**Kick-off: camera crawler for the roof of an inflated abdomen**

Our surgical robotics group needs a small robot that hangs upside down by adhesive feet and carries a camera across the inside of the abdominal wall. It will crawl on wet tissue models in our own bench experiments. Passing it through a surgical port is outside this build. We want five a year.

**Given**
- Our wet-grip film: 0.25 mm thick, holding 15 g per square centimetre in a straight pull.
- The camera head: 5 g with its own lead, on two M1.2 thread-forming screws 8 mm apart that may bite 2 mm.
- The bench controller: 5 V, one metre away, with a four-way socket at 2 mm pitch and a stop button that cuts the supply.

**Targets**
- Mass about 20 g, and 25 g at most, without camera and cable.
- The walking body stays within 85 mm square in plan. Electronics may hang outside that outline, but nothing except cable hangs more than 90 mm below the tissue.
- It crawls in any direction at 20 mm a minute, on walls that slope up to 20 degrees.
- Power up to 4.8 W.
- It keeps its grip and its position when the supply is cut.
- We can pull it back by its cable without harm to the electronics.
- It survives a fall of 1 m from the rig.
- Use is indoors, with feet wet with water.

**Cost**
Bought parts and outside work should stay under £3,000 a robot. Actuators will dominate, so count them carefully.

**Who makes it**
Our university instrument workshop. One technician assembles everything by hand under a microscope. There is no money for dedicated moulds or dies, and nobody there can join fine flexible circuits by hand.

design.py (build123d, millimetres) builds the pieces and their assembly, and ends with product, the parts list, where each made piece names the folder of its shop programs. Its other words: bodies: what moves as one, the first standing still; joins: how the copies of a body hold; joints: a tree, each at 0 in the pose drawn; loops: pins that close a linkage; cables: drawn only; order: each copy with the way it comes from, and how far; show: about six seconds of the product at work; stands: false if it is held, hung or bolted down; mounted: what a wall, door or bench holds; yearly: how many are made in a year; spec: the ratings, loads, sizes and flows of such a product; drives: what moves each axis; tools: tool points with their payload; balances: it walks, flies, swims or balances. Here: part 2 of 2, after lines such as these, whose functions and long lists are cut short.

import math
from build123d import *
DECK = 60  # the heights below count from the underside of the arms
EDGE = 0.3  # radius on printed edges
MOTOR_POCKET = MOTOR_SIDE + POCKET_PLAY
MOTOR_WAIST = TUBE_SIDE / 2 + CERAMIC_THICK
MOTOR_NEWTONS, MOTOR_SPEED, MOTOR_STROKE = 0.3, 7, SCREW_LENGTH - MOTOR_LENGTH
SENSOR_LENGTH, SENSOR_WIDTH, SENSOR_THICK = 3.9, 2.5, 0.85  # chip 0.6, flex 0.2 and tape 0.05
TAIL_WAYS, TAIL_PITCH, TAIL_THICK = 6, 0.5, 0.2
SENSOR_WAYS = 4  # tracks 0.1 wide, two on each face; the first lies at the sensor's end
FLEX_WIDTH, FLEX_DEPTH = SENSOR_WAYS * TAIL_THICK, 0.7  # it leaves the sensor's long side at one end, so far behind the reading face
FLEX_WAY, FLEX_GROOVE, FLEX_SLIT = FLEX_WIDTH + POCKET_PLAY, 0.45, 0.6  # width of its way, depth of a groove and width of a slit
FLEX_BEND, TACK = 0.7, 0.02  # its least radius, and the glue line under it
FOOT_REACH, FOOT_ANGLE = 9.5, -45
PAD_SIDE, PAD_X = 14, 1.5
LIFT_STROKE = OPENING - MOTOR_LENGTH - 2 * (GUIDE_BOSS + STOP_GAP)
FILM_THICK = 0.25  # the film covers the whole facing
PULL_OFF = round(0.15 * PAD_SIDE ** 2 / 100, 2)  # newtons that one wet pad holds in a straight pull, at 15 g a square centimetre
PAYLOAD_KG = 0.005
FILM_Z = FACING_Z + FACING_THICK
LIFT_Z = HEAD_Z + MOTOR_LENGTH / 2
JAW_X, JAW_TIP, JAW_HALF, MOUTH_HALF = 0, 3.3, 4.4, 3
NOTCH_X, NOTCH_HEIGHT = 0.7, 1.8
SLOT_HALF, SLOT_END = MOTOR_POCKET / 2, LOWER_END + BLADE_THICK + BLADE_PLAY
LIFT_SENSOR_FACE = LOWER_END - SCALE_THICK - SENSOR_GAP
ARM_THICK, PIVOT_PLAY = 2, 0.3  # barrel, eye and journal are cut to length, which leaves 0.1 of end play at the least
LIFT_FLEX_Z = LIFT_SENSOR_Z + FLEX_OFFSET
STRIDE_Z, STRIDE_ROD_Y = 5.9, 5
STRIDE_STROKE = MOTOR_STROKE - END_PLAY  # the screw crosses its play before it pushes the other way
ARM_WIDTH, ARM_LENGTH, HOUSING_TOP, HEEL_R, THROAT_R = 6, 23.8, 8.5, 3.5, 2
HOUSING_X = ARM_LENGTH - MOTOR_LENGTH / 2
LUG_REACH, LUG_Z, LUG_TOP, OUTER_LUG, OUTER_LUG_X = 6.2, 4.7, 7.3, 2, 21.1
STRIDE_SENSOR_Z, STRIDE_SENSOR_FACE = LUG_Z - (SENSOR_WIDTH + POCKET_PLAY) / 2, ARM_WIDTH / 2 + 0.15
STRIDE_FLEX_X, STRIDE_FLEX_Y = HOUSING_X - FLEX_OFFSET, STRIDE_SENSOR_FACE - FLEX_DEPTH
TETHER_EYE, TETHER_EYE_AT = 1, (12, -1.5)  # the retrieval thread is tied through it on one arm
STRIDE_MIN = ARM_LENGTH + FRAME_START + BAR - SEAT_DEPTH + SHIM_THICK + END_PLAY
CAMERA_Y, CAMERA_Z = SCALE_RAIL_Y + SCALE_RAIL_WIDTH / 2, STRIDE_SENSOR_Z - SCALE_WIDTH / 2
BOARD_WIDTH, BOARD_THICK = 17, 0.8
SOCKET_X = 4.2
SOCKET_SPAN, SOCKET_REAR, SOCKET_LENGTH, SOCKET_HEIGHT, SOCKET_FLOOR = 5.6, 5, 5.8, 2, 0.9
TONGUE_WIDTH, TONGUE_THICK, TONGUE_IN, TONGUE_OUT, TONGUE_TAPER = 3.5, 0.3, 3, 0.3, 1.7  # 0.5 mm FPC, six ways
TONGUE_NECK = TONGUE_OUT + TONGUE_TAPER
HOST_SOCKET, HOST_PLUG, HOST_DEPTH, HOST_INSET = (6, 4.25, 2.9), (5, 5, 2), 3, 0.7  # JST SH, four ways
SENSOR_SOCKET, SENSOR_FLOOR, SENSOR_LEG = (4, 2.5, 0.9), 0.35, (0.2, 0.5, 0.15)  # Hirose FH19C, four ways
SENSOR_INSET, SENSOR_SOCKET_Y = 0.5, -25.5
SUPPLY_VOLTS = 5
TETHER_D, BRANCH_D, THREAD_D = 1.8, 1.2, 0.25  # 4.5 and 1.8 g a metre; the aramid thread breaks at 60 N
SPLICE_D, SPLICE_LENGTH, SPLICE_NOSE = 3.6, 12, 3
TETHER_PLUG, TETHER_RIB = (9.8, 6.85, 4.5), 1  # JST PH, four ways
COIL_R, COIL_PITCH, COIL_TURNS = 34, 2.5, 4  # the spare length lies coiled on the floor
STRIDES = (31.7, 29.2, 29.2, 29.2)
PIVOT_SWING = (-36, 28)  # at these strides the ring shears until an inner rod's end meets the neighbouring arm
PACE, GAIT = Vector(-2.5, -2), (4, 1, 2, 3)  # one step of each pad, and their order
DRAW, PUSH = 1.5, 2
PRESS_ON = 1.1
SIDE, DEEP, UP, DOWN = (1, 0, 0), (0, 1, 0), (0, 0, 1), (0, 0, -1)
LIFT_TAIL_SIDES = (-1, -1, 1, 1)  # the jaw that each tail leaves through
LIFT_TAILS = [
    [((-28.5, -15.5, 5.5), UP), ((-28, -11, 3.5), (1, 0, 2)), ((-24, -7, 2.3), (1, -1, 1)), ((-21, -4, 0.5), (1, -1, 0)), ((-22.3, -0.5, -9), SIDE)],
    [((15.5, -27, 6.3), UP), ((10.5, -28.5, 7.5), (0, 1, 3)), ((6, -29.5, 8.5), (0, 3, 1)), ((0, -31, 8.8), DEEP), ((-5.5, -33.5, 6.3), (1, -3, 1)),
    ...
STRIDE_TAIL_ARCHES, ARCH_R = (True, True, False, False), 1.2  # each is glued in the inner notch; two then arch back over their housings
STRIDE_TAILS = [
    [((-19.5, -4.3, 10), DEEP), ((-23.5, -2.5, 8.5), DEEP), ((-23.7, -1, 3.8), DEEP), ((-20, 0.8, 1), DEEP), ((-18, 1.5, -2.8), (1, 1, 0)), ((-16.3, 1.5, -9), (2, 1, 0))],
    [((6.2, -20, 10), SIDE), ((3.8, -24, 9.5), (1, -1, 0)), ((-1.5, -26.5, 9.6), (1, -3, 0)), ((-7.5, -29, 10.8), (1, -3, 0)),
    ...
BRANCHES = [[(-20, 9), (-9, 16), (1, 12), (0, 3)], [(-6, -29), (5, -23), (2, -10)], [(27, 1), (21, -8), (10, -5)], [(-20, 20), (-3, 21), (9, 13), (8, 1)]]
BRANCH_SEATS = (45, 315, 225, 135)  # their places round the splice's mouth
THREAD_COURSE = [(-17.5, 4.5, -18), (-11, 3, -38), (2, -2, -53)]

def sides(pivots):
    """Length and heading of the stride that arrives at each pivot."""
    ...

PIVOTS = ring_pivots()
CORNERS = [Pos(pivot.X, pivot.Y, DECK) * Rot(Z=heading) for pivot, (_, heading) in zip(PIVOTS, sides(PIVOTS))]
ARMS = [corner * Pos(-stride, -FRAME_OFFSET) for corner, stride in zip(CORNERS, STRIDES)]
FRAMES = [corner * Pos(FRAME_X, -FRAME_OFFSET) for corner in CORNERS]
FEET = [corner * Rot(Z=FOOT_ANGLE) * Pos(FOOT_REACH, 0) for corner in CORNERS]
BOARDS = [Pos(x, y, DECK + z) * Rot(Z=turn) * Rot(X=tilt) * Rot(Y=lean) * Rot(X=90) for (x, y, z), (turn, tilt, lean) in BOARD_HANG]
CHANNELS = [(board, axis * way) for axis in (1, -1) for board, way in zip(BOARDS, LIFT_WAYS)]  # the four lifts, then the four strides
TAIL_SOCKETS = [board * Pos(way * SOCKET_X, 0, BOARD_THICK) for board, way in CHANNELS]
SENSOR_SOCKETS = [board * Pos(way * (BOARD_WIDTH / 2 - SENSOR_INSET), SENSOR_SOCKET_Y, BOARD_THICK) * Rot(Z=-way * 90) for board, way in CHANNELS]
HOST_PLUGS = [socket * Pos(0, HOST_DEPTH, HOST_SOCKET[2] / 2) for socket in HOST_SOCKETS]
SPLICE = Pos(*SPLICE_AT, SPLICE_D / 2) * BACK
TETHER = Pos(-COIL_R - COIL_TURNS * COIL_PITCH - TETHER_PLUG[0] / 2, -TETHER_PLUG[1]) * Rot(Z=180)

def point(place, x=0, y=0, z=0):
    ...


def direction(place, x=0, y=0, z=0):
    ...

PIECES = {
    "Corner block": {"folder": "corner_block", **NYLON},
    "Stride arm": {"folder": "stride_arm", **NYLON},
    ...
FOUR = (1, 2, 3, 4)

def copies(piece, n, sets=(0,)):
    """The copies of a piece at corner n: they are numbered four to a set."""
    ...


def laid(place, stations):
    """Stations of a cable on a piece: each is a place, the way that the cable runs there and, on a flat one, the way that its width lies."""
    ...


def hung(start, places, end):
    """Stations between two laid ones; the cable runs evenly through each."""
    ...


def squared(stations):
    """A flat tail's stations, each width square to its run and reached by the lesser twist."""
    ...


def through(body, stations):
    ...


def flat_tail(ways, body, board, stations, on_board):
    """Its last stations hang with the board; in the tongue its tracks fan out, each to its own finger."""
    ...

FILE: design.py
def tails(body, board, channel, root, course, flex_root, shared):
    """A motor's tail, and its sensor's, which is tacked to the back of its last stations and then along the board's edge, down to its own socket."""
    card, way = CHANNELS[channel]
    end = laid(TAIL_SOCKETS[channel], [((0, TONGUE_NECK, SOCKET_FLOOR + TONGUE_THICK / 2), (0, -1, 0), SIDE)])
    free = hung(root[-1], [Vector(x, y, DECK + z) for (x, y, z), _ in course], end[0])
    motor = squared([*root, *[(*station, Vector(width)) for station, (_, width) in zip(free, course)], *end])
    # The sensor's tail is the narrower
    back = math.copysign(TAIL_THICK + TACK, motor[-1][1].cross(motor[-1][2]).dot(Vector(direction(card, z=-1))))
    behind = [(place + run.cross(width) * back, run, width) for place, run, width in motor[len(root) - shared:-1]]
    rim, half, lap = BOARD_WIDTH / 2, BOARD_THICK / 2, TAIL_THICK / 2 + TACK
    edge = laid(card, [((way * x, y, z), (way * run_x, run_y, 0), width) for x, y, z, run_x, run_y, width in (
        (SOCKET_X, TONGUE_NECK, BOARD_THICK + SOCKET_FLOOR - lap, 0, -1, SIDE),
        (SOCKET_X + TONGUE_NECK, 2 * lap, half, 1, 0, (way, 0, -9)), (rim - FLEX_BEND / 2, FLEX_BEND / 2, half, 1, 0, UP),
        (rim + FLEX_BEND / 2, -FLEX_BEND / 2, half, 0, -1, UP), (rim + lap, -TONGUE_NECK, half, 0, -1, UP),
        (rim + lap, SENSOR_SOCKET_Y + 2 * SENSOR_SOCKET[0], half, 0, -1, UP), (rim + 2.5 * TONGUE_NECK, SENSOR_SOCKET_Y + TONGUE_NECK, half, 0, -1, UP))])
    # The last quarter twist goes the way that lays the fingers toward the board: tracks 1 to 4 meet SCL, SDA, 3.3 V and ground
    tongue = laid(SENSOR_SOCKETS[channel], [((0, TONGUE_NECK, SENSOR_FLOOR + TAIL_THICK / 2), (0, -1, 0), SIDE)])
    return [*flat_tail(TAIL_WAYS, body, board, motor, len(end)),
            *flat_tail(SENSOR_WAYS, body, board, squared([*flex_root, *behind, *edge]) + tongue, len(edge) + len(tongue))]


def lift_tails(n):
    """Both leave through the notch of one jaw, which is filled with glue as their strain relief."""
    foot, side, x = FEET[n - 1], LIFT_TAIL_SIDES[n - 1], (NOTCH_X + JAW_TIP) / 2 + EDGE
    out, flex_x, flex_y = (0, side, 0), LIFT_SENSOR_FACE - FLEX_DEPTH, -SLOT_HALF - FLEX_GROOVE + TAIL_THICK / 2 + TACK
    root = [((MOTOR_WAIST, 0, LIFT_Z), SIDE, UP), ((x, side * MOTOR_WAIST, LIFT_Z), out, UP), ((x, side * JAW_HALF, LIFT_Z), out, UP)]
    turn_x = x + side * (TAIL_THICK + TACK)
    flex = [((flex_x, -SENSOR_WIDTH / 2), (0, -1, 0)), ((flex_x + FLEX_BEND, flex_y), SIDE), ((turn_x - MOTOR_WAIST, flex_y), SIDE), ((turn_x, flex_y + side * MOTOR_WAIST), out)]
    return tails(f"corner {n}", f"board {n}", n - 1, laid(foot, root), LIFT_TAILS[n - 1], laid(foot, [((*at, LIFT_FLEX_Z), run, DOWN) for at, run in flex]), 1)


def stride_tails(n):
    """The motor's tail is bedded in glue along the inner notch's floor, and the sensor's in its slit: no pull or flexing reaches a soldered joint."""
    arm, arches, wall, floor = ARMS[n - 1], STRIDE_TAIL_ARCHES[n - 1], ARM_WIDTH / 2, LUG_TOP + TAIL_THICK / 2 + TACK
    bed = [(0, STRIDE_Z + MOTOR_WAIST + TAIL_THICK / 2, DEEP), (MOTOR_POCKET / 2, floor, DEEP), (wall, floor, DEEP)]
    arch = [(wall + ARCH_R, floor + ARCH_R, UP), (wall, floor + 2 * ARCH_R, (0, -1, 0))]
    top = floor + ARCH_R * arches
    flex = [(STRIDE_FLEX_Y, STRIDE_SENSOR_Z + SENSOR_WIDTH / 2, UP), (STRIDE_FLEX_Y, top, UP),
            (STRIDE_FLEX_Y - ARCH_R, top + ARCH_R, (0, -1, 0)) if arches else (STRIDE_FLEX_Y + ARCH_R, top + ARCH_R, DEEP)]
    root, flex_root = [laid(arm, [((x, y, z), run, SIDE) for y, z, run in stations]) for x, stations in ((HOUSING_X, bed + arch * arches), (STRIDE_FLEX_X, flex))]
    return tails(f"arm {n}", f"board {n}", n + 3, root, STRIDE_TAILS[n - 1], flex_root, 0)


def branch(n):
    """From a board's plug to the splice, where the four lie round the thread."""
    start = laid(HOST_PLUGS[n - 1], [((0, -HOST_PLUG[1], 0), (0, -1, 0))])
    end = laid(SPLICE * Rot(Z=BRANCH_SEATS[n - 1]), [((0.75 * BRANCH_D, 0, 0), UP)])
    slack = hung(start[0], [Vector(x, y, BRANCH_D / 2) for x, y in BRANCHES[n - 1]], end[0])
    return {"d": BRANCH_D, "finish": "dark grey rubber",
            "through": through(f"board {n}", start) + through("corner 1", [(place, Vector(run.X, run.Y)) for place, run in slack] + end)}


def retrieval_thread():
    """Tied through the eye of arm 1 and round its edge, knotted in the splice, and on inside the tether as its strength member.

    It is shorter than any way through tail, board and lead, so a tug or the pull of retrieval goes to the ring and not to a plug or a tail.
    """
    (x, eye), edge = TETHER_EYE_AT, -ARM_WIDTH / 2 - 1.5 * THREAD_D
    middle, bend = (eye + edge) / 2, (eye - edge) / 2
    loop = laid(ARMS[0], [((x, y, z), run) for y, z, run in (
        (middle, -2 * ARM_THICK, UP), (edge, 0, UP), (edge, ARM_THICK - EDGE, UP), (middle, ARM_THICK - EDGE + bend, DEEP),
        (eye, ARM_THICK - EDGE, DOWN), (eye, 0, DOWN), (middle, -2 * ARM_THICK, DOWN))])
    end = laid(SPLICE, [((0, 0, 0), UP)])
    free = hung(loop[-1], [Vector(x, y, DECK + z) for x, y, z in THREAD_COURSE], end[0])
    return {"d": THREAD_D, "finish": "#a8701c plastic", "through": through("arm 1", loop + free[:-1]) + through("corner 1", free[-1:] + end)}


def tether():
    """From the splice through the coil, eight stations to a turn, to its plug."""
    steps = 8
    coil = [laid(Rot(Z=180 + 360 * k / steps), [((COIL_R + COIL_PITCH * k / steps, 0, TETHER_D / 2), DEEP)])[0] for k in range(1, steps * COIL_TURNS)]
    ends = laid(SPLICE, [((0, 0, SPLICE_LENGTH), UP)]) + laid(TETHER, [((0, 0, (TETHER_PLUG[2] - TETHER_RIB) / 2), DEEP)])
    return {"d": TETHER_D, "finish": "dark grey rubber", "through": through("corner 1", [ends[0], *coil, ends[1]])}


def bodies_of(n):
    """An arm's eye, and so its pin, lies at the corner before it."""
    eye = FOUR[n - 2]
    return {
        f"corner {n}": [*copies("Corner block", n), *copies("Guide rod", n, (2, 3)), *copies("Thrust shim", n, (2, 3)), *copies("Lift motor", n),
                        *copies("Stride screw", n), *copies("Position sensor", n), *copies("Stride scale", n)],
        f"arm {n}": [*copies("Stride arm", n), *copies("Stride motor", n), *copies("Position sensor", n, (1,)),
                     *copies("Pivot pin", eye), *copies("Pivot washer", eye, (0, 1)), *copies("Pivot nut", eye, (0, 1))],
        f"foot {n}": [*copies("Pad plate", n), *copies("Lower plate", n), *copies("Sponge", n), *copies("Pad swivel", n), *copies("Facing", n), *copies("Pillar film", n),
                      *copies("Tie rod", n), *copies("Guide rod", n, (0, 1)), *copies("Thrust shim", n, (0, 1)), *copies("Lift screw", n), *copies("Lift scale", n)],
        f"board {n}": [*copies("Driver board", n), *copies("Tail socket", n, (0, 1)), *copies("Socket latch", n, (0, 1)), *copies("Tail tongue", n, (0, 1)),
                       *copies("Sensor socket", n, (0, 1)), *copies("Sensor tongue", n, (0, 1)), *copies("Host socket", n), *copies("Host plug", n), *["Putty-1"] * (n == 3)],
    }


def joins_of(n):
    foot_rods = [*copies("Tie rod", n), *copies("Guide rod", n, (0, 1))]
    glued = {
        "Corner block": [*copies("Guide rod", n, (2, 3)), *copies("Thrust shim", n, (2, 3)), *copies("Lift motor", n),
                         *copies("Position sensor", n), *copies("Stride scale", n)],
        "Stride arm": [*copies("Stride motor", n), *copies("Position sensor", n, (1,))],
        "Pad plate": [*foot_rods, *copies("Thrust shim", n), *copies("Pad swivel", n)],
        "Lower plate": [*foot_rods, *copies("Thrust shim", n, (1,)), *copies("Lift scale", n)],
        "Facing": [*copies("Sponge", n), *copies("Pad swivel", n), *copies("Pillar film", n)],
        "Pivot pin": copies("Pivot nut", n, (0, 1)),  # thread lock
    }
    return [*[[copy, f"{piece}-{n}", "glue"] for piece, held in glued.items() for copy in held],
            [f"Pivot pin-{FOUR[n - 2]}", f"Stride arm-{n}", "press"],
            *[[copy, f"Driver board-{n}", "solder"] for copy in copies("Tail socket", n, (0, 1)) + copies("Sensor socket", n, (0, 1)) + copies("Host socket", n)],
            *[[tongue, socket, "press"] for kind in ("Tail", "Sensor") for tongue, socket in zip(copies(f"{kind} tongue", n, (0, 1)), copies(f"{kind} socket", n, (0, 1)))],
            [f"Host plug-{n}", f"Host socket-{n}", "press"]]


def stride_joint(n):
    """Positive lengthens the side. The ring is cut open at pivot 4, so stride 1 counts from its corner."""
    drawn, first = STRIDES[n - 1] - STRIDE_MIN, n == 1
    return {"name": f"stride {n}", "type": "slide", "on": "corner 1" if first else f"arm {n}", "moves": "arm 1" if first else f"corner {n}",
            "at": point(ARMS[n - 1], HOUSING_X, 0, STRIDE_Z), "axis": direction(ARMS[n - 1], x=-1 if first else 1),
            "range": [round(-drawn, 2), round(STRIDE_STROKE - drawn, 2)], "after": {f"stride {k}": 0 for k in FOUR if k != n}}


def pivot_joint(n):
    """Passive: the pads that stick hold the ring's shear, and a standing foot twists in its swivel, by 3.5 degrees at most."""
    return {"name": f"pivot {n}", "type": "hinge", "on": f"corner {n}", "moves": f"arm {n + 1}", "at": point(CORNERS[n - 1], z=LIFT_Z), "axis": UP,
            "range": sorted(swing * (1 if n % 2 else -1) for swing in PIVOT_SWING), "after": {f"stride {k}": 0 for k in FOUR}}


def lift_joint(n):
    """Negative pulls the pad off the wall."""
    return {"name": f"lift {n}", "type": "slide", "on": f"corner {n}", "moves": f"foot {n}", "at": point(FEET[n - 1], z=LIFT_Z), "axis": UP, "range": [-round(LIFT_STROKE, 2), 0]}


def board_joint(n):
    """A board dangles on its two tails."""
    return {"name": f"dangle {n}", "type": "ball", "on": f"corner {n}", "moves": f"board {n}", "axis": UP, "slack": True,
            "at": point(TAIL_SOCKETS[n - 1], 0, TONGUE_NECK, SOCKET_FLOOR + TONGUE_THICK / 2)}


def put(names, place, way, travel):
    return {"put": names, "from": direction(place, *way), "travel": travel}


def side_steps(n):
    """One side of the ring: the arm slides into its frame from outside, and the rods go through the free wall and the lugs; each tail is laid in with its sensor."""
    frame, foot, arm = FRAMES[n - 1], FEET[n - 1], ARMS[n - 1]
    return {"group": f"side {n}", "steps": [
        {"put": copies("Corner block", n)},
        put(copies("Thrust shim", n, (2, 3)), frame, DOWN, 8),
        put(copies("Stride scale", n), frame, DOWN, 6),
        put(copies("Position sensor", n), foot, DOWN, 6),
        {"group": f"arm {n}", "steps": [
            {"put": copies("Stride arm", n)},
            put(copies("Stride motor", n) + copies("Stride screw", n), arm, UP, 6),
            put(copies("Position sensor", n, (1,)), arm, DEEP, 6)]},
        put([f"@arm {n}"], frame, (0, -1, 0), 16),
        put(copies("Guide rod", n, (2, 3)), frame, (-1, 0, 0), 17)]}


def pivot_steps(n):
    """The pin gets its lower washer and nut on the bench, and is pressed up through the eye until that washer stops it."""
    place = CORNERS[n - 1]
    return [{"group": f"pin {n}", "steps": [{"put": copies("Pivot pin", n)}, *[put(copies(piece, n, (1,)), place, DOWN, 6) for piece in ("Pivot washer", "Pivot nut")]]},
            put([f"@pin {n}"], place, DOWN, 16), *[put(copies(piece, n), place, UP, 6) for piece in ("Pivot washer", "Pivot nut")]]


def foot_steps(n):
    """Everything goes in dry to its stop: the plates to the tie rod's shoulders, the guide rods to their floors. Glue is then wicked in from outside."""
    foot = FEET[n - 1]
    return [
        put(copies("Lift motor", n) + copies("Lift screw", n), foot, SIDE, 8),
        {"group": f"pad plate {n}", "steps": [{"put": copies("Pad plate", n)}, put(copies("Thrust shim", n), foot, DOWN, 5), put(copies("Tie rod", n), foot, DOWN, 6)]},
        put([f"@pad plate {n}"], foot, UP, 20),
        {"group": f"lower plate {n}", "steps": [{"put": copies("Lower plate", n)}, put(copies("Thrust shim", n, (1,)), foot, UP, 9), put(copies("Lift scale", n), foot, (-1, 0, 0), 4)]},
        put([f"@lower plate {n}"], foot, DOWN, 14),
        put(copies("Guide rod", n, (0, 1)), foot, DOWN, 18),
        *[put(copies(piece, n), foot, UP, 8) for piece in ("Pad swivel", "Sponge", "Facing", "Pillar film")]]


def board_steps(n):
    board = BOARDS[n - 1]
    return [{"group": f"board {n}", "steps": [
        {"put": copies("Driver board", n)},
        *[put(copies("Tail socket", n, (k,)) + copies("Socket latch", n, (k,)), board, UP, 5) for k in (0, 1)],
        put(copies("Sensor socket", n, (0, 1)) + copies("Host socket", n), board, UP, 5),
        *[put(["Putty-1"], board, DOWN, 5)] * (n == 3)]},
        put([f"@board {n}"], Location(), DOWN, 5),
        put(copies("Tail tongue", n, (0, 1)), board, DEEP, 5),
        *[put(copies("Sensor tongue", n, (k,)), SENSOR_SOCKETS[n - 1 + 4 * k], DEEP, 3) for k in (0, 1)],
        put(copies("Host plug", n), board, (0, -1, 0), 5)]


def pad_reaches(pivots):
    """From each pivot to the middle of its pad; it turns with the side that arrives there."""
    return [Vector(FOOT_REACH + PAD_X, 0).rotate(Axis.Z, heading + FOOT_ANGLE) for _, heading in sides(pivots)]


def pivots_under(pads):
    """The four pivots that put the middles of the pads at these places, by repeated correction."""
    pivots = PIVOTS
    for _ in range(60):
        pivots = [pad - reach for pad, reach in zip(pads, pad_reaches(pivots))]
    return pivots


def ring_pose(k, push=0):
    """The ring once k pads have stepped and the next is pushed outward; all four strides work, so that no standing pad is shifted."""
    pads = [pivot + reach + PACE * (n in GAIT[:k]) for n, pivot, reach in zip(FOUR, PIVOTS, pad_reaches(PIVOTS))]
    if push:
        pads[GAIT[k] - 1] += pad_reaches(pivots_under(pads))[GAIT[k] - 1].normalized() * push
    drawn, moved = sides(PIVOTS), sides(pivots_under(pads))
    return {**{f"stride {n}": round(now[0] - before[0], 2) for n, before, now in zip(FOUR, drawn, moved)},
            "pivot 1": round(moved[1][1] - moved[0][1] - drawn[1][1] + drawn[0][1], 2)}


def step(k):
    """One pad is drawn down and pushed until it peels, lifted clear with the push still on, and carried a pace; its two neighbours draw in to press it on, and let out again."""
    n = GAIT[k]
    lift, neighbours = f"lift {n}", [f"lift {FOUR[n - 2]}", f"lift {FOUR[n % 4]}"]
    moves = [({lift: -DRAW}, 0.25), (ring_pose(k, PUSH), 0.3), ({lift: -round(LIFT_STROKE, 2)}, 0.4), ({lift: 0, **ring_pose(k + 1)}, 0.65),
             (dict.fromkeys(neighbours, -PRESS_ON), 0.2), (dict.fromkeys(neighbours, 0), 0.2)]
    return [{"move": move, "seconds": seconds, "steady": True} for move, seconds in moves]


product = {
    "name": "Intra-abdominal crawling robot with adhesive feet",
    "yearly": 5,
    "pieces": PIECES,
    "bodies": {name: members for n in FOUR for name, members in bodies_of(n).items()},
    "joins": [*[join for n in FOUR for join in joins_of(n)], ["Putty-1", "Driver board-3", "glue"]],  # the putty holds by its own tack
    "joints": [stride_joint(1), *[joint for n in FOUR[:3] for joint in (pivot_joint(n), stride_joint(n + 1))], *map(lift_joint, FOUR), *map(board_joint, FOUR)],
    "loops": [{"between": ["corner 4", "arm 1"], "at": point(CORNERS[3], z=LIFT_Z), "axis": UP}],
    # The thread of each screw locks itself when the drive stops.
    "drives": [{"joint": f"{axis.lower()} {n}", "by": [f"{axis} motor-{n}", f"{axis} screw-{n}"], "rated": MOTOR_NEWTONS, "peak": MOTOR_NEWTONS, "speed": MOTOR_SPEED}
               for axis in ("Lift", "Stride") for n in FOUR],
    "balances": True,
    "stands": False,
    "mounted": [f"Pillar film-{n}" for n in FOUR],  # they cling to the wet wall, and let go one at a time
    "tools": [{"on": "Corner block-3", "at": point(FRAMES[2], 0, CAMERA_Y, CAMERA_Z), "payload_kg": PAYLOAD_KG}],
    # Supply: one rail, 5 V and 1 A, from the bench controller through the tether plug; the controller's stop button cuts it.
    # The tether has two AWG 28 cores for the rail, which lose 0.45 V, and two AWG 32 cores for one serial bus: each board answers to its own
    # address, with an open drain that the bench controller pulls up. From the splice four AWG 32 cores go to J3 of each board (fused at 0.5 A).
    # A regulator on each board gives 3.3 V to its controller and its two sensors.
    # Lift motor n: by its own tail to J2 of board n, one full bridge a phase (U2, U4). Its sensor: by its own tail to J5 and bus I2C1.
    # Stride motor n: by its own tail to J1, one full bridge a phase (U1, U3). Its sensor: by its own tail to J4 and bus I2C2.
    # On board 3 lift and stride change sides. Each sensor is alone on its bus, so all eight keep the one address.
    # The bridges' pulse width is set to the motor's rated drive, 3.3 V each way; a running motor draws 0.15 A and a sensor 0.02 A.
    "cables": [*[cable for n in FOUR for cable in (*lift_tails(n), *stride_tails(n), branch(n))], retrieval_thread(), tether()],
    "order": [
        side_steps(1), {"put": ["@side 1"]},
        *[move for n in (4, 3) for move in (side_steps(n), put([f"@side {n}"], CORNERS[n - 1], UP, 16), *pivot_steps(n))],
        side_steps(2), put(["@side 2"], CORNERS[1], (0, -1, 0), 20), *pivot_steps(2), *pivot_steps(1),
        *[move for n in FOUR for move in foot_steps(n)],
        *[move for n in FOUR for move in board_steps(n)],
        put(["Tether splice-1", "Tether plug-1"], TETHER, UP, 5),
    ],
    "show": [move for k in range(len(GAIT)) for move in step(k)],
    # Estimates: the watts of four boards, eight sensors and five motors at a time, and a fall from a bench rig
    "spec": {"grams": 20, "volts": SUPPLY_VOLTS, "watts": 4.8, "use": "indoors, pads wet with water", "drop_mm": 1000,
             "loads": [{"on": f"Pillar film-{n}", "newtons": PULL_OFF, "way": UP, "at": point(FEET[n - 1], PAD_X, 0, FILM_Z + FILM_THICK)} for n in FOUR]},
}
